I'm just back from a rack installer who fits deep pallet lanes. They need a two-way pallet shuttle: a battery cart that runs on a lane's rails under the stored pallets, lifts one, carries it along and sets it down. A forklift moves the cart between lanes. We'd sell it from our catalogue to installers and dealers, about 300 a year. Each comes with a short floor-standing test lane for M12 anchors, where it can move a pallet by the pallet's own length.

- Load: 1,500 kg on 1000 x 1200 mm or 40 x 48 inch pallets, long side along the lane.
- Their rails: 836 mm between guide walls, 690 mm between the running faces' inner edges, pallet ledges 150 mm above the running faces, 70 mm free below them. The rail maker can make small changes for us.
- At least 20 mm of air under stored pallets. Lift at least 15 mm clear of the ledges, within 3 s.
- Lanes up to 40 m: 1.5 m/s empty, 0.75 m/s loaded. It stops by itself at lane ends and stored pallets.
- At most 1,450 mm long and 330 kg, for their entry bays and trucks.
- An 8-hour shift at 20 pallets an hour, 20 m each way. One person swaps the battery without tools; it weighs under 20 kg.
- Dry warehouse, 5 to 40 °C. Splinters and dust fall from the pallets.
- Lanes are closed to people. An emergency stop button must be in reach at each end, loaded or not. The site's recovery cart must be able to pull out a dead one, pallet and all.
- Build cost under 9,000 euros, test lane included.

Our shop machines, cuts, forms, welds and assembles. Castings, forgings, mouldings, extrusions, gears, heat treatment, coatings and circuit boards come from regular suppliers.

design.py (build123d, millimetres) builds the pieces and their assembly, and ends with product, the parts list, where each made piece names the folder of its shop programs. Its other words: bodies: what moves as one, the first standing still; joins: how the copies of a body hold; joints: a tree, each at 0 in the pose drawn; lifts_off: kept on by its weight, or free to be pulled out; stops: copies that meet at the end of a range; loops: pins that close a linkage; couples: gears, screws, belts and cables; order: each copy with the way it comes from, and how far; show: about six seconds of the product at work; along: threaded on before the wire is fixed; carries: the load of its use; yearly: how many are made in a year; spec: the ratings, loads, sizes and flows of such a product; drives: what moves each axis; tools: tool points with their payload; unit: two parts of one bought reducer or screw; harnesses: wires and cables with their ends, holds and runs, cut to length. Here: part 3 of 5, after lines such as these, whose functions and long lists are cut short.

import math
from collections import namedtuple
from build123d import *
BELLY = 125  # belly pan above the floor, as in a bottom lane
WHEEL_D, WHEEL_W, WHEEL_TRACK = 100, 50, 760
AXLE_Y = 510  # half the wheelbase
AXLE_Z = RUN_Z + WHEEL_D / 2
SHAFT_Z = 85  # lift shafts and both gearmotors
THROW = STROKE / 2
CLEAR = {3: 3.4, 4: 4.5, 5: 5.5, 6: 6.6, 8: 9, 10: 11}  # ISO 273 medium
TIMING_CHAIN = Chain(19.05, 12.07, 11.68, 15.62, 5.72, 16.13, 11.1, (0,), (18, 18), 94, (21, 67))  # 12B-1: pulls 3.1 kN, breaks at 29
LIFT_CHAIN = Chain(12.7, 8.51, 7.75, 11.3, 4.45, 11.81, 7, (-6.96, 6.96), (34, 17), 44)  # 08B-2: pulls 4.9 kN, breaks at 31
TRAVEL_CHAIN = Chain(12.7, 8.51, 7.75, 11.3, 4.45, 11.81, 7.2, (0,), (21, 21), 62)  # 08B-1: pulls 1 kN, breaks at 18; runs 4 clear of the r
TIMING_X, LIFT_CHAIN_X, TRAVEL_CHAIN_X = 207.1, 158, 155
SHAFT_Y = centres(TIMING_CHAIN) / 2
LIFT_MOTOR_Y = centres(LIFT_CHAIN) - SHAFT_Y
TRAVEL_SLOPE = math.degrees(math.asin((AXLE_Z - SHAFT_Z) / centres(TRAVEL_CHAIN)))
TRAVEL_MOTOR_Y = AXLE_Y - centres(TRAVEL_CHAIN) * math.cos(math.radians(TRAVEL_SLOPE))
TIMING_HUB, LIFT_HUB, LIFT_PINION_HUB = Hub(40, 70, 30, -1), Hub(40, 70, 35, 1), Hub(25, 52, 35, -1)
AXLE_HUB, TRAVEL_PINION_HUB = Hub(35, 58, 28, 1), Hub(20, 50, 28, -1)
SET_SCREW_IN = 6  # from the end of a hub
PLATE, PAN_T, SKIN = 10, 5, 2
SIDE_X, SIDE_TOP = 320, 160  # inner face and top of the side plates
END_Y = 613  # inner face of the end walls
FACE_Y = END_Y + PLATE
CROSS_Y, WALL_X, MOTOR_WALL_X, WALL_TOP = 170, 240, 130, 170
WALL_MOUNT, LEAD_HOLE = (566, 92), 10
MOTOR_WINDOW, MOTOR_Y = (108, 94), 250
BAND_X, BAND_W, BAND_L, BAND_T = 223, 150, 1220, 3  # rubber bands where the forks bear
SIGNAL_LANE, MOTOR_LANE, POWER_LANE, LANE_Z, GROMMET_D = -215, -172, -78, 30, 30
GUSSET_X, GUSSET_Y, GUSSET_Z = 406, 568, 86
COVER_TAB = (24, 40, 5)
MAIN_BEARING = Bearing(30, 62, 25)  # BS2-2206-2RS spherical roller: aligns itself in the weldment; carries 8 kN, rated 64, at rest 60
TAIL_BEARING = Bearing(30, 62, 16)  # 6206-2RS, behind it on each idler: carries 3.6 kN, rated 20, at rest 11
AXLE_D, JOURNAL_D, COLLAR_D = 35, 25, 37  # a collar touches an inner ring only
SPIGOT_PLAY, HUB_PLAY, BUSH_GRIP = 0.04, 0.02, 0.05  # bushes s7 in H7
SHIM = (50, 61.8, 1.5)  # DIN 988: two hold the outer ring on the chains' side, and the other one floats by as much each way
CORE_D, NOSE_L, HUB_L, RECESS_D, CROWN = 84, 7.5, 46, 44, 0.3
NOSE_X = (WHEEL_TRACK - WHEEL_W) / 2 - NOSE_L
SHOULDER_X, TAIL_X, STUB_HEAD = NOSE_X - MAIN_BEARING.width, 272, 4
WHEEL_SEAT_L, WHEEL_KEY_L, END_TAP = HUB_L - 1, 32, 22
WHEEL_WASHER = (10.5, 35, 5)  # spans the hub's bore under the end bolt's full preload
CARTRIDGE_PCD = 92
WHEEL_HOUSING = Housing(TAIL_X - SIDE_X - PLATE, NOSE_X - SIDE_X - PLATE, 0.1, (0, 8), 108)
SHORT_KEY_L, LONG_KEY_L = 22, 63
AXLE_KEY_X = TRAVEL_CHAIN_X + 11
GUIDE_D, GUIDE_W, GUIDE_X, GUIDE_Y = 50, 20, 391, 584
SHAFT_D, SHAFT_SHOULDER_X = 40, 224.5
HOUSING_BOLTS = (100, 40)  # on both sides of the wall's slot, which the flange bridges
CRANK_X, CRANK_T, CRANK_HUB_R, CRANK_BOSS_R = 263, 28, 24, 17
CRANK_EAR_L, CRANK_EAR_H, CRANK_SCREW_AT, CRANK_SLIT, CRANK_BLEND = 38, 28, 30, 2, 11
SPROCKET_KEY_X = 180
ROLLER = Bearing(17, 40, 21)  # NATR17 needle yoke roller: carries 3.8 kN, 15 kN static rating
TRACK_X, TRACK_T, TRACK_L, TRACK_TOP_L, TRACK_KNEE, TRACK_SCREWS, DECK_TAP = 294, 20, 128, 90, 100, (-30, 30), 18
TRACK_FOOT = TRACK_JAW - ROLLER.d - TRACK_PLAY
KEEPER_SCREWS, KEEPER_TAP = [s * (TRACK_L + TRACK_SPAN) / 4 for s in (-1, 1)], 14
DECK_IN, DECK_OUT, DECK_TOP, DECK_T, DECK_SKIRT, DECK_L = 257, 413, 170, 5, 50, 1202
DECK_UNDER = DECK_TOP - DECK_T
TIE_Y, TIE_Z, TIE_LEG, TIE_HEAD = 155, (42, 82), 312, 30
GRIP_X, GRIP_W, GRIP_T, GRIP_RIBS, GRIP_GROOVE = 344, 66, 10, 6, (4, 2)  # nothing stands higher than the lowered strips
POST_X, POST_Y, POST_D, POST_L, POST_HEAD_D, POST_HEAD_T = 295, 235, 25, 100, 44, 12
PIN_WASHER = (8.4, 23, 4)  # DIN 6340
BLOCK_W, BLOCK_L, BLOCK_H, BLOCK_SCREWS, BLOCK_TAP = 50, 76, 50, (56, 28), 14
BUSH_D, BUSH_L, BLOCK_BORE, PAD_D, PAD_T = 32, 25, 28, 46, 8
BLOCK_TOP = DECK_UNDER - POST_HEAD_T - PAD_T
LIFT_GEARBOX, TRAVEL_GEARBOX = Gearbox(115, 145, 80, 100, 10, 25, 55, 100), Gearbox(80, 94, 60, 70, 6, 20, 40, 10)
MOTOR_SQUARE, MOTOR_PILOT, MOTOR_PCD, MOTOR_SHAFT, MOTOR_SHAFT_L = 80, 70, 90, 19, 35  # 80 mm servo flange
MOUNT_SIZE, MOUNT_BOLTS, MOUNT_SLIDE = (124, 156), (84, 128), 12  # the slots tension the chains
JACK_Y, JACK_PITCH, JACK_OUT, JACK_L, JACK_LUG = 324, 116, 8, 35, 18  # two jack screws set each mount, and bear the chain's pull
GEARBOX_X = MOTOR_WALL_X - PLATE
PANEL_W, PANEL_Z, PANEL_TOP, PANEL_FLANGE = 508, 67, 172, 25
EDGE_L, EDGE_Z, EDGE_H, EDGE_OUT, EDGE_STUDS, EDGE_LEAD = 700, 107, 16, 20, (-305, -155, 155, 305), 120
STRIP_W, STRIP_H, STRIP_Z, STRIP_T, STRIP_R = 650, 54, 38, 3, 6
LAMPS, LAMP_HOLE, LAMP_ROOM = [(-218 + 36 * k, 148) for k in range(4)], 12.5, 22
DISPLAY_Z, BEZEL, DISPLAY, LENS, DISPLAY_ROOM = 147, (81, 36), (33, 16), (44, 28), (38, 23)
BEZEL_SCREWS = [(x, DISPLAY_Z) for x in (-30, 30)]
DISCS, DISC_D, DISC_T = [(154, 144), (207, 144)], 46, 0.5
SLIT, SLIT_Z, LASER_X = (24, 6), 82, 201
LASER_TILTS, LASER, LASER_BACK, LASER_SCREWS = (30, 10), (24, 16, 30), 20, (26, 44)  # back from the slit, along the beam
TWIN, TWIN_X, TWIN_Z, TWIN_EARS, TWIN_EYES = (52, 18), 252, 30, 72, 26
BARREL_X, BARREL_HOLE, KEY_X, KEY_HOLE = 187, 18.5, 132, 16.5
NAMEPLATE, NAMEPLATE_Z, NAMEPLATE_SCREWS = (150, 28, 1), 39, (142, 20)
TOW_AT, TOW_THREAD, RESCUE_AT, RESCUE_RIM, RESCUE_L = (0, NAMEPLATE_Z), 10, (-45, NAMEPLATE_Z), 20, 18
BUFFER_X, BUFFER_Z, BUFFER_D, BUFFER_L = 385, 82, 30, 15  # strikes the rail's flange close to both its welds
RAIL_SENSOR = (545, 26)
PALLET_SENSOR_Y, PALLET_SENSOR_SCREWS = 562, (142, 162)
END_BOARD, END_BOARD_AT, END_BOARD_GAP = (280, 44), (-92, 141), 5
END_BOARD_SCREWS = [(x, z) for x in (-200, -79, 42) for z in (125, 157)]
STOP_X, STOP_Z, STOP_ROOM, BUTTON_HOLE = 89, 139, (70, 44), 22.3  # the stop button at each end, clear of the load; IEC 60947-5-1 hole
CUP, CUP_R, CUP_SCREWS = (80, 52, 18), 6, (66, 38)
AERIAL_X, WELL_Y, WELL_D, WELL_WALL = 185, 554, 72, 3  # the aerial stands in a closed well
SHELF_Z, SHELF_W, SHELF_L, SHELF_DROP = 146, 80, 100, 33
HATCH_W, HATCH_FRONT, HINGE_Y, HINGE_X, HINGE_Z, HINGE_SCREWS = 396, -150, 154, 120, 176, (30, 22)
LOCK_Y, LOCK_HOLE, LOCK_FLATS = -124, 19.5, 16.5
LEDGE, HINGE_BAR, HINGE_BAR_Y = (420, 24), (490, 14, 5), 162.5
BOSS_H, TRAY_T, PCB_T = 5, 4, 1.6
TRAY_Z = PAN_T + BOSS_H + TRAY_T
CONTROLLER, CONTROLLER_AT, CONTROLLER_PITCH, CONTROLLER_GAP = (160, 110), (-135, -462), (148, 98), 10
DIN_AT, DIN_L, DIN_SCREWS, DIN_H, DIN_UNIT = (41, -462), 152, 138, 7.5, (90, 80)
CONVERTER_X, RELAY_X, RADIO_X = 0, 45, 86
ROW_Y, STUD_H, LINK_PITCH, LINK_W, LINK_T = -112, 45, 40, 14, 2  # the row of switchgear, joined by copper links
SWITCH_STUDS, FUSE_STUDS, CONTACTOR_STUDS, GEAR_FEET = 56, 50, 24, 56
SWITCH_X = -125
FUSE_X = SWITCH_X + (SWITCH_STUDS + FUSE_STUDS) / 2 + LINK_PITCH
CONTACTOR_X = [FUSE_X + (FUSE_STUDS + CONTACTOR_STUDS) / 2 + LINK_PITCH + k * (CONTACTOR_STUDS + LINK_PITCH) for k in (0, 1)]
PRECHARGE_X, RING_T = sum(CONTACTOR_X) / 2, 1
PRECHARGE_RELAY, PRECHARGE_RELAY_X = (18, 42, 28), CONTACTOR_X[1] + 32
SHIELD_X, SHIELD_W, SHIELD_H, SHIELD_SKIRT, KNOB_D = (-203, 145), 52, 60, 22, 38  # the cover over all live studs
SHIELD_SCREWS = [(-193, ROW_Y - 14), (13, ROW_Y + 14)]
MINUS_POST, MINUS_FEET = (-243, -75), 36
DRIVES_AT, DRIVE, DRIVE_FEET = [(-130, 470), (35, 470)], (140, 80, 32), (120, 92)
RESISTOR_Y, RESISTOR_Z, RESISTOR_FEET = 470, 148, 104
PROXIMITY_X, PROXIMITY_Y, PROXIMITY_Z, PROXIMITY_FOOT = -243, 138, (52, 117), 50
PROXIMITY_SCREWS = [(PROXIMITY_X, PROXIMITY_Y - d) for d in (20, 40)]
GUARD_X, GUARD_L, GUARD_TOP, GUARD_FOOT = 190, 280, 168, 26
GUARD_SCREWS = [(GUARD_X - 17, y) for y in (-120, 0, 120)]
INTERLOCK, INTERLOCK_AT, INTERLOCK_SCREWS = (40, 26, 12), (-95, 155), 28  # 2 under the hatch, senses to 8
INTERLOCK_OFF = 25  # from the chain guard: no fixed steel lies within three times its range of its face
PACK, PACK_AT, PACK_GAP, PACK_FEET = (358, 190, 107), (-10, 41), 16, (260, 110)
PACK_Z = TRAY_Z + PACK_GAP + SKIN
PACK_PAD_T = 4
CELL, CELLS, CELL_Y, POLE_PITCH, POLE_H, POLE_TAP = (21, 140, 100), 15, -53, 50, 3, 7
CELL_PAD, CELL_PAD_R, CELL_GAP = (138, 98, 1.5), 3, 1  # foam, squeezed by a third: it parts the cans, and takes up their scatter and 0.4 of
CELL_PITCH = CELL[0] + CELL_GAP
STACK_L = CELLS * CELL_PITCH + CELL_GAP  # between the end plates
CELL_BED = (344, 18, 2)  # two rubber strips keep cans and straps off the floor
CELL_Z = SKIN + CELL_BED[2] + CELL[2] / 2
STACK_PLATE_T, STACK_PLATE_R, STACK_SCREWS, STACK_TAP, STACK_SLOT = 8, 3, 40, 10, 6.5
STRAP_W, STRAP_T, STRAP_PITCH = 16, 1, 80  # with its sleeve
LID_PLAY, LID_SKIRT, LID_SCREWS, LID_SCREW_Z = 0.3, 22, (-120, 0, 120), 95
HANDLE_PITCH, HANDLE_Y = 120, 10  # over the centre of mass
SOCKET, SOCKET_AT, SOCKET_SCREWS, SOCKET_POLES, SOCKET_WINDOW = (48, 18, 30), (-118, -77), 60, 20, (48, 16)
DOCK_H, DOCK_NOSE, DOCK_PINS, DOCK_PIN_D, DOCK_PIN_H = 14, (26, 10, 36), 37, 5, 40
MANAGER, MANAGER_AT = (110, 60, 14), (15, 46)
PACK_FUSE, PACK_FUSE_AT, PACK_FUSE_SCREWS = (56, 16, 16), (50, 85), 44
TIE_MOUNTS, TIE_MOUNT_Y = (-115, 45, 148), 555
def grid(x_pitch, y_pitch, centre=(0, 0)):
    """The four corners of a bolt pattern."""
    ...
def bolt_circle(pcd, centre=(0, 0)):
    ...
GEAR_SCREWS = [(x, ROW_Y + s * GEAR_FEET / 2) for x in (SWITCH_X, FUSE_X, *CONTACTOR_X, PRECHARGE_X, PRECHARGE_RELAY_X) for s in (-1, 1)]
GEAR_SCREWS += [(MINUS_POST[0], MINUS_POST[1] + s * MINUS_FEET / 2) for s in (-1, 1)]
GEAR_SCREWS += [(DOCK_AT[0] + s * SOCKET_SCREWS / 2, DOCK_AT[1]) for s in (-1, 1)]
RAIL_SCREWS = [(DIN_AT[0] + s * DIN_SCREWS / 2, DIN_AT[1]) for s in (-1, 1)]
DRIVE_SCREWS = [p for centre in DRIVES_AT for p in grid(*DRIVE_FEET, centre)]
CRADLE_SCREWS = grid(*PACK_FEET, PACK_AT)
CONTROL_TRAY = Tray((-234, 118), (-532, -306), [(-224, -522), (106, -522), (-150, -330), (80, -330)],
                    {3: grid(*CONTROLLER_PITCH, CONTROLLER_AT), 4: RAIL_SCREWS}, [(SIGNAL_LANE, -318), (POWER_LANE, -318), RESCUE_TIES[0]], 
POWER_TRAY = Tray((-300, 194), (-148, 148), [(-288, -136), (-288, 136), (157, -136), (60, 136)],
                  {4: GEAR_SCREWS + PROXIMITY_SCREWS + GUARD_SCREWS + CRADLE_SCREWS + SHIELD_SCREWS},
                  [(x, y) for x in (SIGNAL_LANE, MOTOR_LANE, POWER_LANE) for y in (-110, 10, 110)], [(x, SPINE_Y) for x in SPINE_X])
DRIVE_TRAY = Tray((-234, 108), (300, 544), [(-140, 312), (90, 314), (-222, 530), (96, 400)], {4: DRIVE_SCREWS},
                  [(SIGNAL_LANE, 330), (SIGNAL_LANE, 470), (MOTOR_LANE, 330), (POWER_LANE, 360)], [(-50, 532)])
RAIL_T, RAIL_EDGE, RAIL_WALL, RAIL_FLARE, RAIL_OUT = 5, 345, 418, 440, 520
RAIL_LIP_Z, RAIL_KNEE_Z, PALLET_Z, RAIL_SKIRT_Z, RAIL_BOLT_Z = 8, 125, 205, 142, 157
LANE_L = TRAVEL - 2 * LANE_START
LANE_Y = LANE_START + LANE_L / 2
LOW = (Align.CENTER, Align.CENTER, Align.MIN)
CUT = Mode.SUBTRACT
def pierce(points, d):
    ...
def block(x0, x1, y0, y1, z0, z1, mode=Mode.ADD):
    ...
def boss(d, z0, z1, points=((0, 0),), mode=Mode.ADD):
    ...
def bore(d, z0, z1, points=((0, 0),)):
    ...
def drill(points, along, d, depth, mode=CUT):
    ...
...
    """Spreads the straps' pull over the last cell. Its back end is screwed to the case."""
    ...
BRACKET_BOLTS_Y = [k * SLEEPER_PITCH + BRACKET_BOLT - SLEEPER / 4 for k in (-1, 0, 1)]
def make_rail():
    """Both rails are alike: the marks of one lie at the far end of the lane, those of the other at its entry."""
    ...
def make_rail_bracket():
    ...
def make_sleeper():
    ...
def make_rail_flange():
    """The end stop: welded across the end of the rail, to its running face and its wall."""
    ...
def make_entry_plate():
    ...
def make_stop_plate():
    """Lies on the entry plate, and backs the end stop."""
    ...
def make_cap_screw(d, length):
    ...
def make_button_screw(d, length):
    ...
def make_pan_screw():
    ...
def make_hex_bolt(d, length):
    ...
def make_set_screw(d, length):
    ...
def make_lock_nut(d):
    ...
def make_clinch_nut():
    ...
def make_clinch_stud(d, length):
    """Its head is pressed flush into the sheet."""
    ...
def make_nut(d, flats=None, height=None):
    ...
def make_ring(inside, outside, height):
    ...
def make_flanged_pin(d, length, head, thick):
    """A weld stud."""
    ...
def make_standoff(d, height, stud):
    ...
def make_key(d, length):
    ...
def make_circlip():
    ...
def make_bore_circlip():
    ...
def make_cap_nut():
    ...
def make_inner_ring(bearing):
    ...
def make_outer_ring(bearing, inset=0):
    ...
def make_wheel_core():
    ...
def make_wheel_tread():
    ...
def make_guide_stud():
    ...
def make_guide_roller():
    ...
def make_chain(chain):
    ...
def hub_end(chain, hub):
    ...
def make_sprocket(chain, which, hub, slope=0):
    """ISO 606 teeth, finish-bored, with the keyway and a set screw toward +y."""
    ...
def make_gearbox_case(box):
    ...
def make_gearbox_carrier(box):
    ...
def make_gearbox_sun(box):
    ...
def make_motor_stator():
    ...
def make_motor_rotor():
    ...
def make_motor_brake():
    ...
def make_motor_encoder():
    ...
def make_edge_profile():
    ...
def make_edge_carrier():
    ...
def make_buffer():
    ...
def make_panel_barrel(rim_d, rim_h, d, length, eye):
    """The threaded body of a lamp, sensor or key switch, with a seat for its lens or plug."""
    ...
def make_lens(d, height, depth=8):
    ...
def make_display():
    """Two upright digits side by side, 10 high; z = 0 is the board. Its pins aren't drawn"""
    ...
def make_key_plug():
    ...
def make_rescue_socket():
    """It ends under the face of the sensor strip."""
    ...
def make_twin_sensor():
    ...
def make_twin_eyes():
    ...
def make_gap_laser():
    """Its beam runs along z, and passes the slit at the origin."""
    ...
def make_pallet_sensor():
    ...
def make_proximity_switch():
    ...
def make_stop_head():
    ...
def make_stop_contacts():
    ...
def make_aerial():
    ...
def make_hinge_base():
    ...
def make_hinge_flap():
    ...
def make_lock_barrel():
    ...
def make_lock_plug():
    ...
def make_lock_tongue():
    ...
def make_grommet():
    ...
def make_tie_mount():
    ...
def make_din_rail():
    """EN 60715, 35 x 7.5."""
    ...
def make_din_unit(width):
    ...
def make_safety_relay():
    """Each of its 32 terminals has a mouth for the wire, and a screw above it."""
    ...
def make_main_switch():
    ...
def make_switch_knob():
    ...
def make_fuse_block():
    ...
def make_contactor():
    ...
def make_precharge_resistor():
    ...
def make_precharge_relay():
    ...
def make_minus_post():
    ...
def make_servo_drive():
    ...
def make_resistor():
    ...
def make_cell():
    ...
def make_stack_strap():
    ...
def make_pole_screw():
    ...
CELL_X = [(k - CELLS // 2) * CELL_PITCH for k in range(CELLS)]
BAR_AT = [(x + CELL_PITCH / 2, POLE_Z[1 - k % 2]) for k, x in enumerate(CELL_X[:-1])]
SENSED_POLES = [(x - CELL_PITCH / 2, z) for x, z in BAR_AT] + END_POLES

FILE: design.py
def make_sense_strip():
    """Its ring tabs lie under one screw of each bar, and under those of the pack's two poles."""
    with BuildPart() as strip:
        block(CELL_X[0] - 2, BAR_AT[-1][0] + 24, CELL_Z - 12, CELL_Z + 12, 0, 0.5)
        for x, z in SENSED_POLES:
            block(x - 2, x + 2, CELL_Z, z, 0, 0.5)
        boss(9, 0, 0.5, SENSED_POLES)
        bore(CLEAR[4], 0, 0.5, SENSED_POLES)
        block(BAR_AT[-1][0] + 14, BAR_AT[-1][0] + 24, CELL_Z - 12, CELL_Z + 12, 0, 10)
    return strip.part


def make_battery_manager():
    with BuildPart() as manager:
        Box(*MANAGER, align=LOW)
        fillet(manager.edges().filter_by(Axis.Z), 3)
    return manager.part


def connector_body(height, screw):
    length, width, _ = SOCKET
    block(-length / 2, length / 2, -width / 2, width / 2, 0, height)
    block(-SOCKET_SCREWS / 2 - 5, SOCKET_SCREWS / 2 + 5, -width / 2, width / 2, 0, 4)
    bore(CLEAR[screw], 0, 4, both_sides((SOCKET_SCREWS / 2, 0)))


def make_battery_socket():
    """Its contacts lie deep, out of a finger's reach."""
    with BuildPart() as socket:
        connector_body(SOCKET[2], 3)
        Box(DOCK_NOSE[0] + 0.4, DOCK_NOSE[1] + 0.4, 14, align=LOW, mode=CUT)
        bore(DOCK_PIN_D + 0.2, 0, 18, both_sides((DOCK_PINS / 2, 0)))
    return socket.part


def make_battery_dock():
    with BuildPart() as dock:
        connector_body(DOCK_H, 4)
        Box(*DOCK_NOSE, align=LOW)
        chamfer(dock.edges().group_by(Axis.Z)[-1], 1)
        boss(DOCK_PIN_D, 0, DOCK_PIN_H, both_sides((DOCK_PINS / 2, 0)))
        chamfer(rims(dock, (DOCK_PIN_D, DOCK_PIN_H)), 2)
    return dock.part


def make_pack_fuse():
    with BuildPart() as holder:
        Box(*PACK_FUSE)
        fillet(holder.edges().filter_by(Axis.Y), 3)
        drill([(s * PACK_FUSE_SCREWS / 2, -PACK_FUSE[1], 0) for s in (-1, 1)], (0, 1, 0), CLEAR[3], 2 * PACK_FUSE[1])
    return holder.part


def make_handle():
    """Folded down."""
    half = HANDLE_PITCH / 2
    with BuildPart() as handle:
        with BuildLine(Plane.XY.offset(12.5)):
            FilletPolyline((-half, 0), (-half, -45), (half, -45), (half, 0), radius=12)
        with BuildSketch(Plane.XZ):
            with Locations((-half, 12.5)):
                Circle(4)
        sweep()
        for x in (-half, half):
            block(x - 8, x + 8, -8, 8, 0, 18)
        bore(5, 0, 8, both_sides((half, 0)))
    return handle.part


def make_interlock():
    with BuildPart() as switch:
        with BuildSketch():
            RectangleRounded(*INTERLOCK[:2], 2)
            pierce(both_sides((INTERLOCK_SCREWS / 2, 0)), CLEAR[4])
        extrude(amount=INTERLOCK[2])
    return switch.part


# ================================================================ where the copies go
CART = Pos(0, 0, BELLY)
UP, DOWN, RIGHT, LEFT, BACK, FORE = (0, 0, 1), (0, 0, -1), (1, 0, 0), (-1, 0, 0), (0, 1, 0), (0, -1, 0)
FLIP = Rot(0, 180, 0)
ENDS = [CART, CART * Rot(0, 0, 180)]  # the rear end is the front end turned round
CORNERS = [(-1, -1), (1, -1), (-1, 1), (1, 1)]  # front left, front right, rear left, rear right


def level(x, y, z):
    return CART * Pos(x, y, z)


def across(side, x, y=0, z=0):
    """z points to that side, y up."""
    return CART * Plane((x, y, z), (0, side, 0), (side, 0, 0)).location


def upright(y):
    """z points to the front, y up."""
    return Plane.XZ.offset(-y).location


def spread(frames, points=((0, 0),), z=0, turn=Location()):
    return [frame * Pos(x, y, z) * turn for frame in frames for x, y in points]


def four(x, y, z):
    return [across(sx, sx * x, sy * y, z) for sx, sy in CORNERS]


def four_level(x, y, z):
    return [level(sx * x, sy * y, z) * Rot(0, 0, 90 - 90 * sx) for sx, sy in CORNERS]


SIDES = [across(s, s * SIDE_X) for s in (-1, 1)]
FACES = [end * upright(-FACE_Y) for end in ENDS]
CROSSES = [CART * upright(y) for y in (-CROSS_Y, CROSS_Y + PLATE)]
WHEELS, HUBS = four(SIDE_X + PLATE, AXLE_Y, AXLE_Z), four(NOSE_X, AXLE_Y, AXLE_Z)
WHEEL_BEARINGS, TAIL_BEARINGS = four(SHOULDER_X, AXLE_Y, AXLE_Z), four(TAIL_X, AXLE_Y, AXLE_Z)[:2]
HOUSINGS, LIFT_BEARINGS, CRANKS = [four(x, SHAFT_Y, SHAFT_Z) for x in (WALL_X, SHAFT_SHOULDER_X, CRANK_X)]
BORE_CIRCLIPS = spread(TAIL_BEARINGS, z=-WHEEL_HOUSING.play) + spread(WHEEL_BEARINGS[2:] + LIFT_BEARINGS, z=-SHIM[2])
SHIMS = [held * Pos(Z=z) for held in (WHEEL_BEARINGS[3], *LIFT_BEARINGS[1::2]) for z in (MAIN_BEARING.width, -SHIM[2])]
KEEPERS = four_level(TRACK_X + TRACK_T / 2, SHAFT_Y, TRACK_FOOT - PLATE)
POSTS = spread(four_level(POST_X, POST_Y, DECK_UNDER), turn=FLIP)
ROLLERS = spread(CRANKS, [(0, -THROW)], CRANK_T)
SHAFTS, AXLE = [across(1, 0, s * SHAFT_Y, SHAFT_Z) for s in (-1, 1)], across(1, 0, AXLE_Y, AXLE_Z)
LIFT_LINE, TRAVEL_LINE = [across(1, 0, y, SHAFT_Z) for y in (LIFT_MOTOR_Y, TRAVEL_MOTOR_Y)]
LIFT_BOX, TRAVEL_BOX = spread([LIFT_LINE, TRAVEL_LINE], z=GEARBOX_X)
LEADS_DOWN = Rot(0, 0, 180)
MOTORS = [LIFT_BOX * Pos(Z=-LIFT_GEARBOX.length) * LEADS_DOWN, TRAVEL_BOX * Pos(Z=-TRAVEL_GEARBOX.length) * LEADS_DOWN]
TIMING_WHEELS = spread(SHAFTS, z=TIMING_X)
LIFT_WHEELS, TRAVEL_WHEELS = spread([SHAFTS[0], LIFT_LINE], z=LIFT_CHAIN_X), spread([TRAVEL_LINE, AXLE], z=TRAVEL_CHAIN_X)
SET_SCREWS = [wheel * Pos(0, key_top(hub.bore) + 8, hub_end(chain, hub) - hub.side * SET_SCREW_IN) * Rot(-90, 0, 0)
              for chain, wheels, hubs in ((TIMING_CHAIN, TIMING_WHEELS, (TIMING_HUB, TIMING_HUB)), (LIFT_CHAIN, LIFT_WHEELS, (LIFT_HUB, LIFT_PINION_HUB)),
                                          (TRAVEL_CHAIN, TRAVEL_WHEELS, (TRAVEL_PINION_HUB, AXLE_HUB))) for wheel, hub in zip(wheels, hubs)]
JACK_Z = [SHAFT_Z + s * JACK_PITCH / 2 for s in (-1, 1)]
JACKS = [level(MOTOR_WALL_X - JACK_OUT, 0, z) * Rot(-90 * s, 0, 0) for s in (-1, 1) for z in JACK_Z]
JACK_SCREWS = [jack * Pos(Z=abs(y) + MOUNT_SIZE[0] / 2 + JACK_L) for jack, y in zip(JACKS, [LIFT_MOTOR_Y] * 2 + [TRAVEL_MOTOR_Y] * 2)]
HATCH_SWITCH = across(-1, GUARD_X - TRAY_T - INTERLOCK_OFF, *INTERLOCK_AT)
GUIDES = four_level(GUIDE_X, GUIDE_Y, GUSSET_Z)
GUSSETS = [g if sx == sy else g * Pos(Z=PLATE) * Rot(180, 0, 0) for g, (sx, sy) in zip(GUIDES, CORNERS)]
RAIL_SENSORS, BARRELS = spread(SIDES, [RAIL_SENSOR], PLATE), spread(FACES, both_sides((BARREL_X, STRIP_Z)), STRIP_T)
TWINS, KEY_SWITCHES = spread(FACES, both_sides((TWIN_X, TWIN_Z)), -PLATE), spread(FACES, [(KEY_X, STRIP_Z)], STRIP_T)
PALLET_SENSORS = [p * FLIP for p in four(WALL_X, PALLET_SENSOR_Y, 0)]
LASERS = [face * Pos(s * LASER_X, SLIT_Z, SKIN / 2) * Rot(-tilt, 0, 0) * Rot(0, 0, 90 + 90 * s) for face in FACES for s, tilt in zip((-1, 1), LASER_TILTS)]
LASER_BRACKETS = [face * Pos(s * LASER_X, SLIT_Z, -PLATE) * Rot(0, 0, 90 + 90 * s) for face in FACES for s in (-1, 1)]
STOP_CUPS = spread(FACES, [(STOP_X, STOP_Z)], -PLATE - CUP[2])
STOPS, AERIAL = spread(STOP_CUPS, z=TRAY_T), level(AERIAL_X, -WELL_Y, SHELF_Z)
PROXIMITY = spread([CART * upright(PROXIMITY_Y)], [(PROXIMITY_X, z) for z in PROXIMITY_Z], 0, FLIP)
TRAY_BOLTS = CONTROL_TRAY.bolts + POWER_TRAY.bolts + DRIVE_TRAY.bolts
TERMINALS = [(x + s * pitch / 2, ROW_Y) for x, pitch in ((SWITCH_X, SWITCH_STUDS), (FUSE_X, FUSE_STUDS), *[(x, CONTACTOR_STUDS) for x in CONTACTOR_X]) for s in (-1, 1)]
TERMINAL_NUTS = [level(*stud, TRAY_Z + STUD_H + LINK_T + RING_T * (stud == TERMINALS[-2])) for stud in TERMINALS]
BATTERY = level(*PACK_AT, PACK_Z + PACK_PAD_T)
PACK_FRONT = BATTERY * upright(-PACK[1] / 2)
PACK_BACK, POLE_FACE = BATTERY * upright(PACK[1] / 2), BATTERY * upright(CELL_Y - POLE_H)
STACK = BATTERY * Pos(0, CELL_Y + CELL[1] / 2, CELL_Z)
CELL_PADS = spread([STACK], [((k - CELLS / 2) * CELL_PITCH - CELL_PAD[2] / 2, 0) for k in range(CELLS + 1)], turn=Plane.YZ.location)
LID_FIXINGS = spread([BATTERY * Rot(0, 0, turn) * upright(-PACK[1] / 2) for turn in (0, 180)], [(x, LID_SCREW_Z) for x in LID_SCREWS])
RESISTOR = across(-1, MOTOR_WALL_X, RESISTOR_Y, RESISTOR_Z)
HINGES, LOCK = [level(s * HINGE_X, HINGE_Y, HINGE_Z) for s in (-1, 1)], level(0, LOCK_Y, PANEL_TOP)
RAILS = [level(0, LANE_Y, 0) * Rot(0, 0, turn) for turn in (0, 180)]
LANE_ENDS = [rail * upright(-LANE_L / 2) for rail in RAILS]
RAIL_BOLTS = [rail * Pos(RAIL_OUT, y, RAIL_BOLT_Z) * Rot(0, 90, 0) for rail in RAILS for y in BRACKET_BOLTS_Y]


def at_rail_ends(z, t):
    """The left plate is the right one turned over."""
    return [end * Pos(Z=z) * hand for end in LANE_ENDS for hand in (Pos(Z=t) * FLIP, Location())]


if __name__ == "__main__":
    side_plate = make_side_plate()
    cross_member = make_cross_member()

    bearing_wall = make_bearing_wall()
    motor_wall = make_motor_wall()
    end_wall = make_end_wall()
    gusset = make_gusset()
    jack_lug = make_jack_lug()
    cover_tab = make_cover_tab()
    belly_pan = make_belly_pan()
    fork_band = make_fork_band()
    service_cover = make_service_cover()
    pan_screw = make_pan_screw()
    service_screw = make_button_screw(5, 10)
    wheel_housing = make_wheel_housing()
    axle_housing = make_axle_housing()
    drive_axle = make_drive_axle()
    idler_stub = make_idler_stub()
    bearing_sleeve = make_bearing_sleeve()
    wheel_core = make_wheel_core()
    wheel_tread = make_wheel_tread()
    wheel_bearing_outer = make_outer_ring(MAIN_BEARING)
    wheel_bearing_inner = make_inner_ring(MAIN_BEARING)
    tail_bearing_outer = make_outer_ring(TAIL_BEARING)
    tail_bearing_inner = make_inner_ring(TAIL_BEARING)
    bore_circlip = make_bore_circlip()
    shim_ring = make_ring(*SHIM)
    wheel_housing_screw = make_cap_screw(8, 16)
    circlip = make_circlip()
    wheel_key = make_key(JOURNAL_D, WHEEL_KEY_L)
    axle_key = make_key(AXLE_D, SHORT_KEY_L)
    wheel_washer = make_ring(*WHEEL_WASHER)
    wheel_bolt = make_hex_bolt(10, 20)
    guide_stud = make_guide_stud()
    guide_roller = make_guide_roller()
    guide_nut = make_lock_nut(10)
    lift_housing = make_lift_housing()
    lift_shaft = make_lift_shaft()
    crank_spacer = make_crank_spacer()
    crank = make_crank()
    track = make_track()
    track_keeper = make_track_keeper()
    deck_beam = make_deck_beam()
    deck_cap = make_deck_cap()
    deck_tie = make_deck_tie()
    grip_strip = make_grip_strip()
    guide_pin = make_guide_pin()
    pilot_pin = make_pilot_pin()
    guide_block = make_guide_block()
    rest_pad = make_rest_pad()
    lift_mount = make_lift_mount()
    travel_mount = make_travel_mount()
    chain_guard = make_chain_guard()
    lift_bearing_outer = make_outer_ring(MAIN_BEARING)
    lift_bearing_inner = make_inner_ring(MAIN_BEARING)
    lift_housing_screw = make_cap_screw(8, 20)
    short_key = make_key(JOURNAL_D, SHORT_KEY_L)
    long_key = make_key(SHAFT_D, LONG_KEY_L)
    clamp_screw = make_cap_screw(8, 30)
    roller_inner = make_inner_ring(ROLLER)
    roller_outer = make_outer_ring(ROLLER, 0.5)
    roller_washer = make_ring(8.4, 24, 2)
    roller_screw = make_button_screw(8, 12)
    deck_screw = make_button_screw(8, 20)
    pin_washer = make_ring(*PIN_WASHER)
    keeper_screw = make_cap_screw(6, 20)
    guide_bush = make_ring(POST_D, BUSH_D + BUSH_GRIP, BUSH_L)
    block_screw = make_button_screw(8, 20)
    timing_sprocket = make_sprocket(TIMING_CHAIN, 0, TIMING_HUB)
    lift_sprocket = make_sprocket(LIFT_CHAIN, 0, LIFT_HUB)
    lift_pinion = make_sprocket(LIFT_CHAIN, 1, LIFT_PINION_HUB)
    travel_pinion = make_sprocket(TRAVEL_CHAIN, 0, TRAVEL_PINION_HUB, TRAVEL_SLOPE)
    axle_sprocket = make_sprocket(TRAVEL_CHAIN, 1, AXLE_HUB, TRAVEL_SLOPE)
    timing_chain = make_chain(TIMING_CHAIN)
    lift_chain = make_chain(LIFT_CHAIN)
    travel_chain = make_chain(TRAVEL_CHAIN)
    set_screw = make_set_screw(6, 8)
    lift_gearbox = make_gearbox_case(LIFT_GEARBOX)
    lift_carrier = make_gearbox_carrier(LIFT_GEARBOX)
    lift_sun = make_gearbox_sun(LIFT_GEARBOX)
    travel_gearbox = make_gearbox_case(TRAVEL_GEARBOX)
    travel_carrier = make_gearbox_carrier(TRAVEL_GEARBOX)
    travel_sun = make_gearbox_sun(TRAVEL_GEARBOX)
    motor_stator = make_motor_stator()
    motor_rotor = make_motor_rotor()
    motor_brake = make_motor_brake()
    motor_encoder = make_motor_encoder()
    motor_screw = make_cap_screw(5, 16)
    lift_gearbox_screw = make_cap_screw(10, 25)
    travel_gearbox_screw = make_cap_screw(6, 20)
    mount_washer = make_ring(8.4, 16, 1.6)
    mount_screw = make_cap_screw(8, 20)
    jack_screw = make_set_screw(8, JACK_L)
    jack_nut = make_nut(8)
    end_panel = make_end_panel()
    right_corner = make_right_corner()
    left_corner = make_left_corner()
    sensor_strip = make_sensor_strip()
    nameplate = make_nameplate()
    bezel = make_bezel()
    display_lens = make_display_lens()
    number_disc = make_number_disc()
    aerial_shelf = make_aerial_shelf()
    well_collar = make_well_collar()
    laser_bracket = make_laser_bracket()
    end_board = make_end_board()
    display = make_display()
    contact_edge = make_edge_profile()
    edge_carrier = make_edge_carrier()
    buffer = make_buffer()
    weld_stud = make_flanged_pin(5, 20, 6.5, 0.8)
    panel_nut = make_lock_nut(5)
    bezel_screw = make_button_screw(3, 10)
    nameplate_screw = make_button_screw(3, 10)
    rescue_socket = make_rescue_socket()
    rescue_socket_nut = make_nut(16, 19, 3)
    lamp_bezel = make_panel_barrel(18, 4, 12, 8, 8)
    lamp_lens = make_lens(8, 5.5, 6.5)
    lamp_nut = make_nut(12, 14, 2.5)
    barrel_sensor = make_panel_barrel(20, 1.5, 18, 36, 14)
    barrel_lens = make_lens(14, 1.5)
    barrel_nut = make_nut(18, 24, 4)
    key_switch = make_panel_barrel(19, 3, 16, 32, 12)
    key_plug = make_key_plug()
    key_switch_nut = make_nut(16, 19, 3)
    range_sensor = make_twin_sensor()
    range_sensor_eyes = make_twin_eyes()
    gap_laser = make_gap_laser()
    laser_screw = make_button_screw(3, 8)
    sensor_screw = make_button_screw(4, 10)
    pallet_sensor = make_pallet_sensor()
    pallet_sensor_screw = make_button_screw(3, 16)
    shelf_screw = make_button_screw(5, 10)
    stop_button = make_stop_head()
    stop_contacts = make_stop_contacts()
    stop_cup = make_stop_cup()
    cup_screw = make_button_screw(5, 25)
    aerial = make_aerial()
    aerial_nut = make_nut(22, 27, 5)
    end_board_standoff = make_standoff(3, END_BOARD_GAP, 6)
    board_screw = make_button_screw(3, 5)
    front_cover = make_front_cover()
    rear_cover = make_rear_cover()
    middle_cover = make_middle_cover()
    hatch = make_hatch()
    hatch_ledge = make_hatch_ledge()
    hinge_bar = make_hinge_bar()
    cover_screw = make_button_screw(5, 10)
    hinge_base = make_hinge_base()
    hinge_flap = make_hinge_flap()
    hinge_screw = make_button_screw(4, 8)
    clinch_nut = make_clinch_nut()
    hatch_switch = make_interlock()
    hatch_switch_standoff = make_standoff(4, INTERLOCK_OFF, 6)
    hatch_switch_screw = make_button_screw(4, 20)
    lock_barrel = make_lock_barrel()
    lock_plug = make_lock_plug()
    lock_tongue = make_lock_tongue()
    lock_nut = make_nut(19, 22, 3)
    control_tray = make_control_tray()
    power_tray = make_power_tray()
    drive_tray = make_drive_tray()
    controller_board = make_controller_board()
    switch_bracket = make_switch_bracket()
    power_link = make_power_link()
    terminal_cover = make_terminal_cover()
    cover_standoff = make_standoff(4, SHIELD_H, 6)
    terminal_cover_screw = make_button_screw(4, 10)
    weld_boss = make_ring(4, 12, BOSS_H)
    tray_screw = make_button_screw(4, 8)
    grommet = make_grommet()
    tie_mount = make_tie_mount()
    controller_standoff = make_standoff(3, CONTROLLER_GAP, 6)
    din_rail = make_din_rail()
    converter = make_din_unit(35)
    safety_relay = make_safety_relay()
    radio = make_din_unit(27)
    main_switch = make_main_switch()
    switch_knob = make_switch_knob()
    fuse_block = make_fuse_block()
    contactor = make_contactor()
    minus_post = make_minus_post()
    precharge_resistor = make_precharge_resistor()
    precharge_relay = make_precharge_relay()
    terminal_nut = make_lock_nut(6)
    post_nut = make_cap_nut()
    servo_drive = make_servo_drive()
    braking_resistor = make_resistor()
    resistor_screw = make_button_screw(4, 10)
    lift_switch = make_proximity_switch()
    lift_switch_nut = make_nut(12, 17, 4)
    gear_screw = make_button_screw(4, 8)
    battery_cradle = make_battery_cradle()
    battery_mat = make_battery_mat()
    battery_case = make_battery_case()
    battery_lid = make_battery_lid()
    bus_bar = make_bus_bar()
    cell_pad = make_cell_pad()
    cell_bed = make_cell_bed()
    stack_plate = make_stack_plate()
    stack_strap = make_stack_strap()
    stack_screw = make_button_screw(4, 10)
    cradle_standoff = make_standoff(4, PACK_GAP, 6)
    cradle_screw = make_button_screw(4, 8)
    cell = make_cell()
    pole_screw = make_pole_screw()
    sense_strip = make_sense_strip()
    battery_manager = make_battery_manager()
    battery_socket = make_battery_socket()
    pack_fuse = make_pack_fuse()
    fuse_screw = make_button_screw(3, 25)
    fuse_nut = make_lock_nut(3)
    battery_dock = make_battery_dock()
    socket_stud = make_clinch_stud(3, 12)
    socket_nut = make_lock_nut(3)
    handle = make_handle()
    handle_screw = make_button_screw(5, 8)
    lid_screw = make_button_screw(4, 6)
    rail = make_rail()
    rail_bracket = make_rail_bracket()
    sleeper = make_sleeper()
    rail_flange = make_rail_flange()
    entry_plate = make_entry_plate()
    stop_plate = make_stop_plate()
    rail_bolt = make_hex_bolt(8, 30)
    rail_nut = make_lock_nut(8)
    assembly = Compound(children=[
        *[place * side_plate for place in SIDES],  # Side plate
        *[place * cross_member for place in CROSSES],  # Cross member
        *[place * bearing_wall for place in [across(sy, sx * (WALL_X + PLATE / 2) - sy * PLATE / 2) for sx, sy in CORNERS]],  # Bearing wall
        *[place * motor_wall for place in [across(s, MOTOR_WALL_X + (1 - s) * PLATE / 2) for s in (-1, 1)]],  # Motor wall
        *[place * end_wall for place in spread(FACES, z=-PLATE)],  # End wall
        *[place * gusset for place in GUSSETS],  # Gusset
        *[place * jack_lug for place in spread([CART * upright(y) for y in (-JACK_Y, JACK_Y + PLATE)], [(MOTOR_WALL_X, z) for z in JACK_Z])],  # Jack lug
        *[place * cover_tab for place in spread(ENDS, [(0, -END_Y)], WALL_TOP - COVER_TAB[2])],  # Cover tab
        CART * belly_pan,  # Belly pan-1
        *[place * fork_band for place in spread([CART], both_sides((BAND_X, 0)), -BAND_T)],  # Fork band
        *[place * service_cover for place in four(SIDE_X + PLATE, SHAFT_Y, SHAFT_Z)],  # Service cover
        *[place * pan_screw for place in spread([CART], PAN_HOLES, 0, FLIP)],  # Pan screw
        *[place * service_screw for place in spread(SIDES, SERVICE_SCREWS, PLATE + SKIN)],  # Service screw
        *[place * wheel_housing for place in WHEELS[:2]],  # Wheel housing
        *[place * axle_housing for place in WHEELS[2:]],  # Axle housing
        AXLE * drive_axle,  # Drive axle-1
        *[place * idler_stub for place in four(0, AXLE_Y, AXLE_Z)[:2]],  # Idler stub
        *[place * bearing_sleeve for place in spread(TAIL_BEARINGS, z=TAIL_BEARING.width)],  # Bearing sleeve
        *[place * wheel_core for place in HUBS],  # Wheel core
        *[place * wheel_tread for place in spread(HUBS, z=NOSE_L + WHEEL_W / 2)],  # Wheel tread
        *[place * wheel_bearing_outer for place in WHEEL_BEARINGS],  # Wheel bearing outer
        *[place * wheel_bearing_inner for place in WHEEL_BEARINGS],  # Wheel bearing inner
        *[place * tail_bearing_outer for place in TAIL_BEARINGS],  # Tail bearing outer
        *[place * tail_bearing_inner for place in TAIL_BEARINGS],  # Tail bearing inner
        *[place * bore_circlip for place in BORE_CIRCLIPS],  # Bore circlip
        *[place * shim_ring for place in SHIMS],  # Shim ring
        *[place * wheel_housing_screw for place in spread(WHEELS, bolt_circle(CARTRIDGE_PCD), WHEEL_HOUSING.flange[1])],  # Wheel housing screw
        *[place * circlip for place in spread(SHAFTS, z=CIRCLIP_X)],  # Circlip
        *[place * wheel_key for place in spread(HUBS, z=WHEEL_SEAT_L / 2)],  # Wheel key
        AXLE * Pos(Z=AXLE_KEY_X) * axle_key,  # Axle key-1
        *[place * wheel_washer for place in spread(HUBS, z=HUB_L)],  # Wheel washer
        *[place * wheel_bolt for place in spread(HUBS, z=HUB_L + WHEEL_WASHER[2])],  # Wheel bolt
        *[place * guide_stud for place in GUIDES],  # Guide stud
        *[place * guide_roller for place in GUIDES],  # Guide roller
        *[place * guide_nut for place in spread(GUIDES, z=PLATE)],  # Guide nut
        *[place * lift_housing for place in HOUSINGS],  # Lift housing
        *[place * lift_shaft for place in SHAFTS],  # Lift shaft
        *[place * crank_spacer for place in spread(LIFT_BEARINGS, z=MAIN_BEARING.width)],  # Crank spacer
        *[place * crank for place in CRANKS],  # Crank
        *[place * track for place in [across(1, sx * (TRACK_X + TRACK_T / 2) - TRACK_T / 2, sy * SHAFT_Y) for sx, sy in CORNERS]],  # Track
        *[place * track_keeper for place in KEEPERS],  # Track keeper
        *[place * deck_beam for place in spread(ENDS[::-1], [(DECK_MID, 0)], DECK_TOP)],  # Deck beam
        *[place * deck_cap for place in spread([end * upright(-DECK_L / 2) for end in ENDS], both_sides((DECK_MID, DECK_TOP)))],  # Deck cap
        *[place * deck_tie for place in [end * upright(-TIE_Y) for end in ENDS]],  # Deck tie
        *[place * grip_strip for place in spread([CART * upright(0)], both_sides((GRIP_X, DECK_TOP)))],  # Grip strip
        *[place * guide_pin for place in POSTS[::2]],  # Guide pin
        *[place * pilot_pin for place in POSTS[1::2]],  # Pilot pin
        *[place * guide_block for place in four_level(POST_X, POST_Y, BLOCK_TOP - BLOCK_H / 2)],  # Guide block
        *[place * rest_pad for place in four_level(POST_X, POST_Y, BLOCK_TOP)],  # Rest pad
        LIFT_BOX * lift_mount,  # Lift mount-1
        TRAVEL_BOX * travel_mount,  # Travel mount-1
        level(GUARD_X, 0, TRAY_Z) * chain_guard,  # Chain guard-1
        *[place * lift_bearing_outer for place in LIFT_BEARINGS],  # Lift bearing outer
        *[place * lift_bearing_inner for place in LIFT_BEARINGS],  # Lift bearing inner
        *[place * lift_housing_screw for place in spread(HOUSINGS, grid(*HOUSING_BOLTS), PLATE)],  # Lift housing screw
        *[place * short_key for place in spread(CRANKS, z=CRANK_T / 2)],  # Short key
        *[place * long_key for place in spread(SHAFTS, z=SPROCKET_KEY_X)],  # Long key
        *[place * clamp_screw for place in [c * Pos(CRANK_SCREW_AT, CRANK_SPOT_Y, CRANK_T / 2) * Rot(-90, 0, 0) for c in CRANKS]],  # Clamp screw
        *[place * roller_inner for place in ROLLERS],  # Roller inner
        *[place * roller_outer for place in ROLLERS],  # Roller outer
        *[place * roller_washer for place in spread(ROLLERS, z=ROLLER.width)],  # Roller washer
        *[place * roller_screw for place in spread(ROLLERS, z=ROLLER.width + 2)],  # Roller screw
        *[place * deck_screw for place in spread(ENDS[::-1], DECK_HOLES, DECK_TOP) + four_level(POST_X, POST_Y, DECK_TOP + PIN_WASHER[2])],  # Deck screw
        *[place * pin_washer for place in four_level(POST_X, POST_Y, DECK_TOP)],  # Pin washer
        *[place * keeper_screw for place in spread(KEEPERS, [(0, y) for y in KEEPER_SCREWS], 0, FLIP)],  # Keeper screw
        *[place * guide_bush for place in four_level(POST_X, POST_Y, BLOCK_TOP - BUSH_L)],  # Guide bush
        *[place * block_screw for place in spread(four(SIDE_X + PLATE, POST_Y, BLOCK_TOP - BLOCK_H / 2), grid(*BLOCK_SCREWS))],  # Block screw
        *[place * timing_sprocket for place in TIMING_WHEELS],  # Timing sprocket
        LIFT_WHEELS[0] * lift_sprocket,  # Lift sprocket-1
        LIFT_WHEELS[1] * lift_pinion,  # Lift pinion-1
        TRAVEL_WHEELS[0] * travel_pinion,  # Travel pinion-1
        TRAVEL_WHEELS[1] * axle_sprocket,  # Axle sprocket-1
        TIMING_WHEELS[0] * timing_chain,  # Timing chain-1
        LIFT_WHEELS[0] * lift_chain,  # Lift chain-1
        TRAVEL_WHEELS[0] * Rot(0, 0, TRAVEL_SLOPE) * travel_chain,  # Travel chain-1
        *[place * set_screw for place in SET_SCREWS],  # Set screw
        LIFT_BOX * lift_gearbox,  # Lift gearbox-1
        LIFT_BOX * lift_carrier,  # Lift carrier-1
        LIFT_BOX * LEADS_DOWN * lift_sun,  # Lift sun-1
        TRAVEL_BOX * travel_gearbox,  # Travel gearbox-1
        TRAVEL_BOX * travel_carrier,  # Travel carrier-1
        TRAVEL_BOX * LEADS_DOWN * travel_sun,  # Travel sun-1
        *[place * motor_stator for place in MOTORS],  # Motor stator
        *[place * motor_rotor for place in MOTORS],  # Motor rotor
        *[place * motor_brake for place in MOTORS],  # Motor brake
        *[place * motor_encoder for place in MOTORS],  # Motor encoder
        *[place * motor_screw for place in spread(MOTORS, bolt_circle(MOTOR_PCD), -8, FLIP)],  # Motor screw
        *[place * lift_gearbox_screw for place in spread([LIFT_BOX], bolt_circle(LIFT_GEARBOX.pcd), PLATE)],  # Lift gearbox screw
        *[place * travel_gearbox_screw for place in spread([TRAVEL_BOX], bolt_circle(TRAVEL_GEARBOX.pcd), PLATE)],  # Travel gearbox screw
        *[place * mount_washer for place in spread([across(-1, GEARBOX_X, s * MOTOR_Y, SHAFT_Z) for s in (-1, 1)], grid(*MOUNT_BOLTS))],  # Mount washer
        *[place * mount_screw for place in spread([across(-1, GEARBOX_X, s * MOTOR_Y, SHAFT_Z) for s in (-1, 1)], grid(*MOUNT_BOLTS), 1.6)],  # Mount screw
        *[place * jack_screw for place in JACK_SCREWS],  # Jack screw
        *[place * jack_nut for place in spread(JACKS, z=JACK_Y + PLATE)],  # Jack nut
        *[place * end_panel for place in FACES],  # End panel
        *[place * right_corner for place in FACES],  # Right corner
        *[place * left_corner for place in FACES],  # Left corner
        *[place * sensor_strip for place in FACES],  # Sensor strip
        *[place * nameplate for place in spread(FACES, [(0, NAMEPLATE_Z)], STRIP_T)],  # Nameplate
        *[place * bezel for place in spread(FACES, [(0, DISPLAY_Z)], SKIN)],  # Bezel
        *[place * display_lens for place in spread(FACES, [(0, DISPLAY_Z)])],  # Display lens
        *[place * number_disc for place in spread(FACES, DISCS, SKIN)],  # Number disc
        AERIAL * Pos(Y=WELL_Y - END_Y) * aerial_shelf,  # Aerial shelf-1
        AERIAL * well_collar,  # Well collar-1
        *[place * laser_bracket for place in LASER_BRACKETS],  # Laser bracket
        *[place * end_board for place in spread(FACES, [END_BOARD_AT], -PLATE - END_BOARD_GAP, FLIP)],  # End board
        *[place * display for place in spread(FACES, [(0, DISPLAY_Z)], -PLATE - END_BOARD_GAP)],  # Display
        *[place * contact_edge for place in spread(FACES, [(0, EDGE_Z)], SKIN)],  # Contact edge
        *[place * edge_carrier for place in spread(FACES, [(0, EDGE_Z)], SKIN)],  # Edge carrier
        *[place * buffer for place in spread(FACES, both_sides((BUFFER_X, BUFFER_Z)), SKIN)],  # Buffer
        *[place * weld_stud for place in spread(FACES, STUD_HOLES, 0, FLIP)],  # Weld stud
        *[place * panel_nut for place in spread(FACES, STUD_HOLES + EDGE_HOLES, -PLATE, FLIP)],  # Panel nut
        *[place * bezel_screw for place in spread(FACES, BEZEL_SCREWS, 2 * SKIN)],  # Bezel screw
        *[place * nameplate_screw for place in spread(FACES, NAMEPLATE_HOLES, STRIP_T + NAMEPLATE[2])],  # Nameplate screw
        *[place * rescue_socket for place in spread(FACES, [RESCUE_AT])],  # Rescue socket
        *[place * rescue_socket_nut for place in spread(FACES, [RESCUE_AT], -PLATE, FLIP)],  # Rescue socket nut
        *[place * lamp_bezel for place in spread(FACES, LAMPS, SKIN)],  # Lamp bezel
        *[place * lamp_lens for place in spread(FACES, LAMPS, SKIN)],  # Lamp lens
        *[place * lamp_nut for place in spread(FACES, LAMPS, 0, FLIP)],  # Lamp nut
        *[place * barrel_sensor for place in BARRELS + RAIL_SENSORS],  # Barrel sensor
        *[place * barrel_lens for place in BARRELS + RAIL_SENSORS],  # Barrel lens
        *[place * barrel_nut for place in spread(BARRELS, z=-PLATE - STRIP_T - 4) + spread(RAIL_SENSORS, z=-PLATE - 4)],  # Barrel nut
        *[place * key_switch for place in KEY_SWITCHES],  # Key switch
        *[place * key_plug for place in KEY_SWITCHES],  # Key plug
        *[place * key_switch_nut for place in spread(KEY_SWITCHES, z=-PLATE - STRIP_T - 3)],  # Key switch nut
        *[place * range_sensor for place in TWINS],  # Range sensor
        *[place * range_sensor_eyes for place in TWINS],  # Range sensor eyes
        *[place * gap_laser for place in LASERS],  # Gap laser
        *[place * laser_screw for place in [laser * Pos(LASER[0] / 2 + SKIN, 0, -back) * Rot(0, 90, 0) for laser in LASERS for back in LASER_SCREWS]],  # Laser screw
        *[place * sensor_screw for place in spread(FACES, TWIN_SCREWS, -PLATE - 3, FLIP) + spread(FACES, BRACKET_SCREWS, -PLATE - SKIN, FLIP)],  # Sensor screw
        *[place * pallet_sensor for place in PALLET_SENSORS],  # Pallet sensor
        *[place * pallet_sensor_screw for place in spread(PALLET_SENSORS, [(0, z) for z in PALLET_SENSOR_SCREWS], 11)],  # Pallet sensor screw
        *[place * shelf_screw for place in spread(FACES[:1], SHELF_HOLES, -PLATE - TRAY_T, FLIP)],  # Shelf screw
        *[place * stop_button for place in STOPS],  # Stop button
        *[place * stop_contacts for place in STOPS],  # Stop contacts
        *[place * stop_cup for place in STOP_CUPS],  # Stop cup
        *[place * cup_screw for place in spread(STOP_CUPS, grid(*CUP_SCREWS), 0, FLIP)],  # Cup screw
        AERIAL * aerial,  # Aerial-1
        AERIAL * Pos(Z=-TRAY_T - 5) * aerial_nut,  # Aerial nut-1
        *[place * end_board_standoff for place in spread(FACES, END_BOARD_SCREWS, -PLATE, FLIP)],  # End board standoff
        *[place * board_screw for place in spread(FACES, END_BOARD_SCREWS, -PLATE - END_BOARD_GAP - PCB_T, FLIP) + spread([CART], CONTROL_TRAY.tapped[3], TRAY_Z + CONTROLLER_GAP + PCB_T)],  # Board screw
        level(0, 0, WALL_TOP) * front_cover,  # Front cover-1
        ENDS[1] * Pos(Z=WALL_TOP) * rear_cover,  # Rear cover-1
        level(0, 0, WALL_TOP) * middle_cover,  # Middle cover-1
        level(0, 0, WALL_TOP) * hatch,  # Hatch-1
        level(0, HATCH_FRONT - 5, WALL_TOP - SKIN) * hatch_ledge,  # Hatch ledge-1
        level(0, 0, WALL_TOP - HINGE_BAR[2]) * hinge_bar,  # Hinge bar-1

        *[place * cover_screw for place in spread(ENDS, COVER_HOLES, PANEL_TOP) + spread([CART], MIDDLE_HOLES, PANEL_TOP)],  # Cover screw
        *[place * hinge_base for place in HINGES],  # Hinge base
        *[place * hinge_flap for place in HINGES],  # Hinge flap
        *[place * hinge_screw for place in spread([CART], FIXED_LEAF_HOLES + HATCH_LEAF_HOLES, PANEL_TOP + 1.5)],  # Hinge screw
        *[place * clinch_nut for place in spread([CART], HATCH_LEAF_HOLES, WALL_TOP, FLIP) + spread(LID_FIXINGS, z=-SKIN, turn=FLIP)],  # Clinch nut
        HATCH_SWITCH * hatch_switch,  # Hatch switch-1
        *[place * hatch_switch_standoff for place in spread([HATCH_SWITCH], both_sides((INTERLOCK_SCREWS / 2, 0)), -INTERLOCK_OFF)],  # Hatch switch standoff
        *[place * hatch_switch_screw for place in spread([HATCH_SWITCH], both_sides((INTERLOCK_SCREWS / 2, 0)), INTERLOCK[2])],  # Hatch switch screw
        LOCK * lock_barrel,  # Lock barrel-1
        LOCK * lock_plug,  # Lock plug-1
        LOCK * lock_tongue,  # Lock tongue-1
        LOCK * Pos(Z=-SKIN - 3) * lock_nut,  # Lock nut-1
        level(0, 0, TRAY_Z - TRAY_T) * control_tray,  # Control tray-1
        level(0, 0, TRAY_Z - TRAY_T) * power_tray,  # Power tray-1
        level(0, 0, TRAY_Z - TRAY_T) * drive_tray,  # Drive tray-1
        level(*CONTROLLER_AT, TRAY_Z + CONTROLLER_GAP) * controller_board,  # Controller board-1
        level(PROXIMITY_X, PROXIMITY_Y, TRAY_Z) * switch_bracket,  # Switch bracket-1
        *[place * power_link for place in [level(x + LINK_PITCH / 2, y, TRAY_Z + STUD_H) for x, y in TERMINALS[1:-1:2]]],  # Power link
        level(0, ROW_Y, TRAY_Z + SHIELD_H) * terminal_cover,  # Terminal cover-1
        *[place * cover_standoff for place in spread([CART], SHIELD_SCREWS, TRAY_Z)],  # Cover standoff
        *[place * terminal_cover_screw for place in spread([CART], SHIELD_SCREWS, TRAY_Z + SHIELD_H + SKIN)],  # Terminal cover screw
        *[place * weld_boss for place in spread([CART], TRAY_BOLTS, PAN_T)],  # Weld boss
        *[place * tray_screw for place in spread([CART], TRAY_BOLTS, TRAY_Z)],  # Tray screw
        *[place * grommet for place in spread(CROSSES, [(x, LANE_Z) for x in (SIGNAL_LANE, MOTOR_LANE, POWER_LANE)])],  # Grommet
        *[place * tie_mount for place in spread(ENDS, [(x, -TIE_MOUNT_Y) for x in TIE_MOUNTS], PAN_T) + [across(-1, MOTOR_WALL_X, *WALL_MOUNT) * Rot(0, 0, 90)]],  # Tie mount
        *[place * controller_standoff for place in spread([CART], CONTROL_TRAY.tapped[3], TRAY_Z)],  # Controller standoff
        level(*DIN_AT, TRAY_Z) * din_rail,  # DIN rail-1
        level(CONVERTER_X, DIN_AT[1], TRAY_Z) * converter,  # Converter-1
        level(RELAY_X, DIN_AT[1], TRAY_Z) * safety_relay,  # Safety relay-1
        level(RADIO_X, DIN_AT[1], TRAY_Z) * radio,  # Radio-1
        level(SWITCH_X, ROW_Y, TRAY_Z) * main_switch,  # Main switch-1
        level(SWITCH_X, ROW_Y, TRAY_Z) * switch_knob,  # Switch knob-1
        level(FUSE_X, ROW_Y, TRAY_Z) * fuse_block,  # Fuse block-1
        *[place * contactor for place in [level(x, ROW_Y, TRAY_Z) for x in CONTACTOR_X]],  # Contactor
        level(*MINUS_POST, TRAY_Z) * minus_post,  # Minus post-1
        level(PRECHARGE_X, ROW_Y, TRAY_Z) * precharge_resistor,  # Precharge resistor-1
        level(PRECHARGE_RELAY_X, ROW_Y, TRAY_Z) * precharge_relay,  # Precharge relay-1
        *[place * terminal_nut for place in TERMINAL_NUTS],  # Terminal nut
        level(*MINUS_POST, TRAY_Z + STUD_H + 2 * RING_T) * post_nut,  # Post nut-1
        *[place * servo_drive for place in spread([CART], DRIVES_AT, TRAY_Z)],  # Servo drive
        RESISTOR * braking_resistor,  # Braking resistor-1
        *[place * resistor_screw for place in spread([RESISTOR], both_sides((RESISTOR_FEET / 2, 0)), 3)],  # Resistor screw
        *[place * lift_switch for place in PROXIMITY],  # Lift switch
        *[place * lift_switch_nut for place in PROXIMITY + spread(PROXIMITY, z=-TRAY_T - 4)],  # Lift switch nut
        *[place * gear_screw for place in spread([CART], GEAR_SCREWS + DRIVE_SCREWS, TRAY_Z + 4) + spread([CART], PROXIMITY_SCREWS + GUARD_SCREWS, TRAY_Z + TRAY_T) + spread([CART], RAIL_SCREWS, TRAY_Z + 1)],  # Gear screw
        level(*PACK_AT, PACK_Z - SKIN) * battery_cradle,  # Battery cradle-1
        level(*PACK_AT, PACK_Z) * battery_mat,  # Battery mat-1
        BATTERY * battery_case,  # Battery case-1
        BATTERY * battery_lid,  # Battery lid-1
        *[place * bus_bar for place in spread([POLE_FACE], BAR_AT)],  # Bus bar
        *[place * cell_pad for place in CELL_PADS],  # Cell pad
        *[place * cell_bed for place in spread([STACK], [(0, s * (CELL[1] - CELL_BED[1]) / 2) for s in (-1, 1)], SKIN - CELL_Z)],  # Cell bed
        *[place * stack_plate for place in spread([PACK_BACK], both_sides(((STACK_L + STACK_PLATE_T) / 2, CELL_Z)), SKIN)],  # Stack plate
        *[place * stack_strap for place in [STACK * upright(s * STRAP_PITCH / 2) for s in (-1, 1)]],  # Stack strap
        *[place * stack_screw for place in spread([PACK_BACK], STACK_HOLES, 0, FLIP)],  # Stack screw
        *[place * cradle_standoff for place in spread([CART], CRADLE_SCREWS, TRAY_Z)],  # Cradle standoff
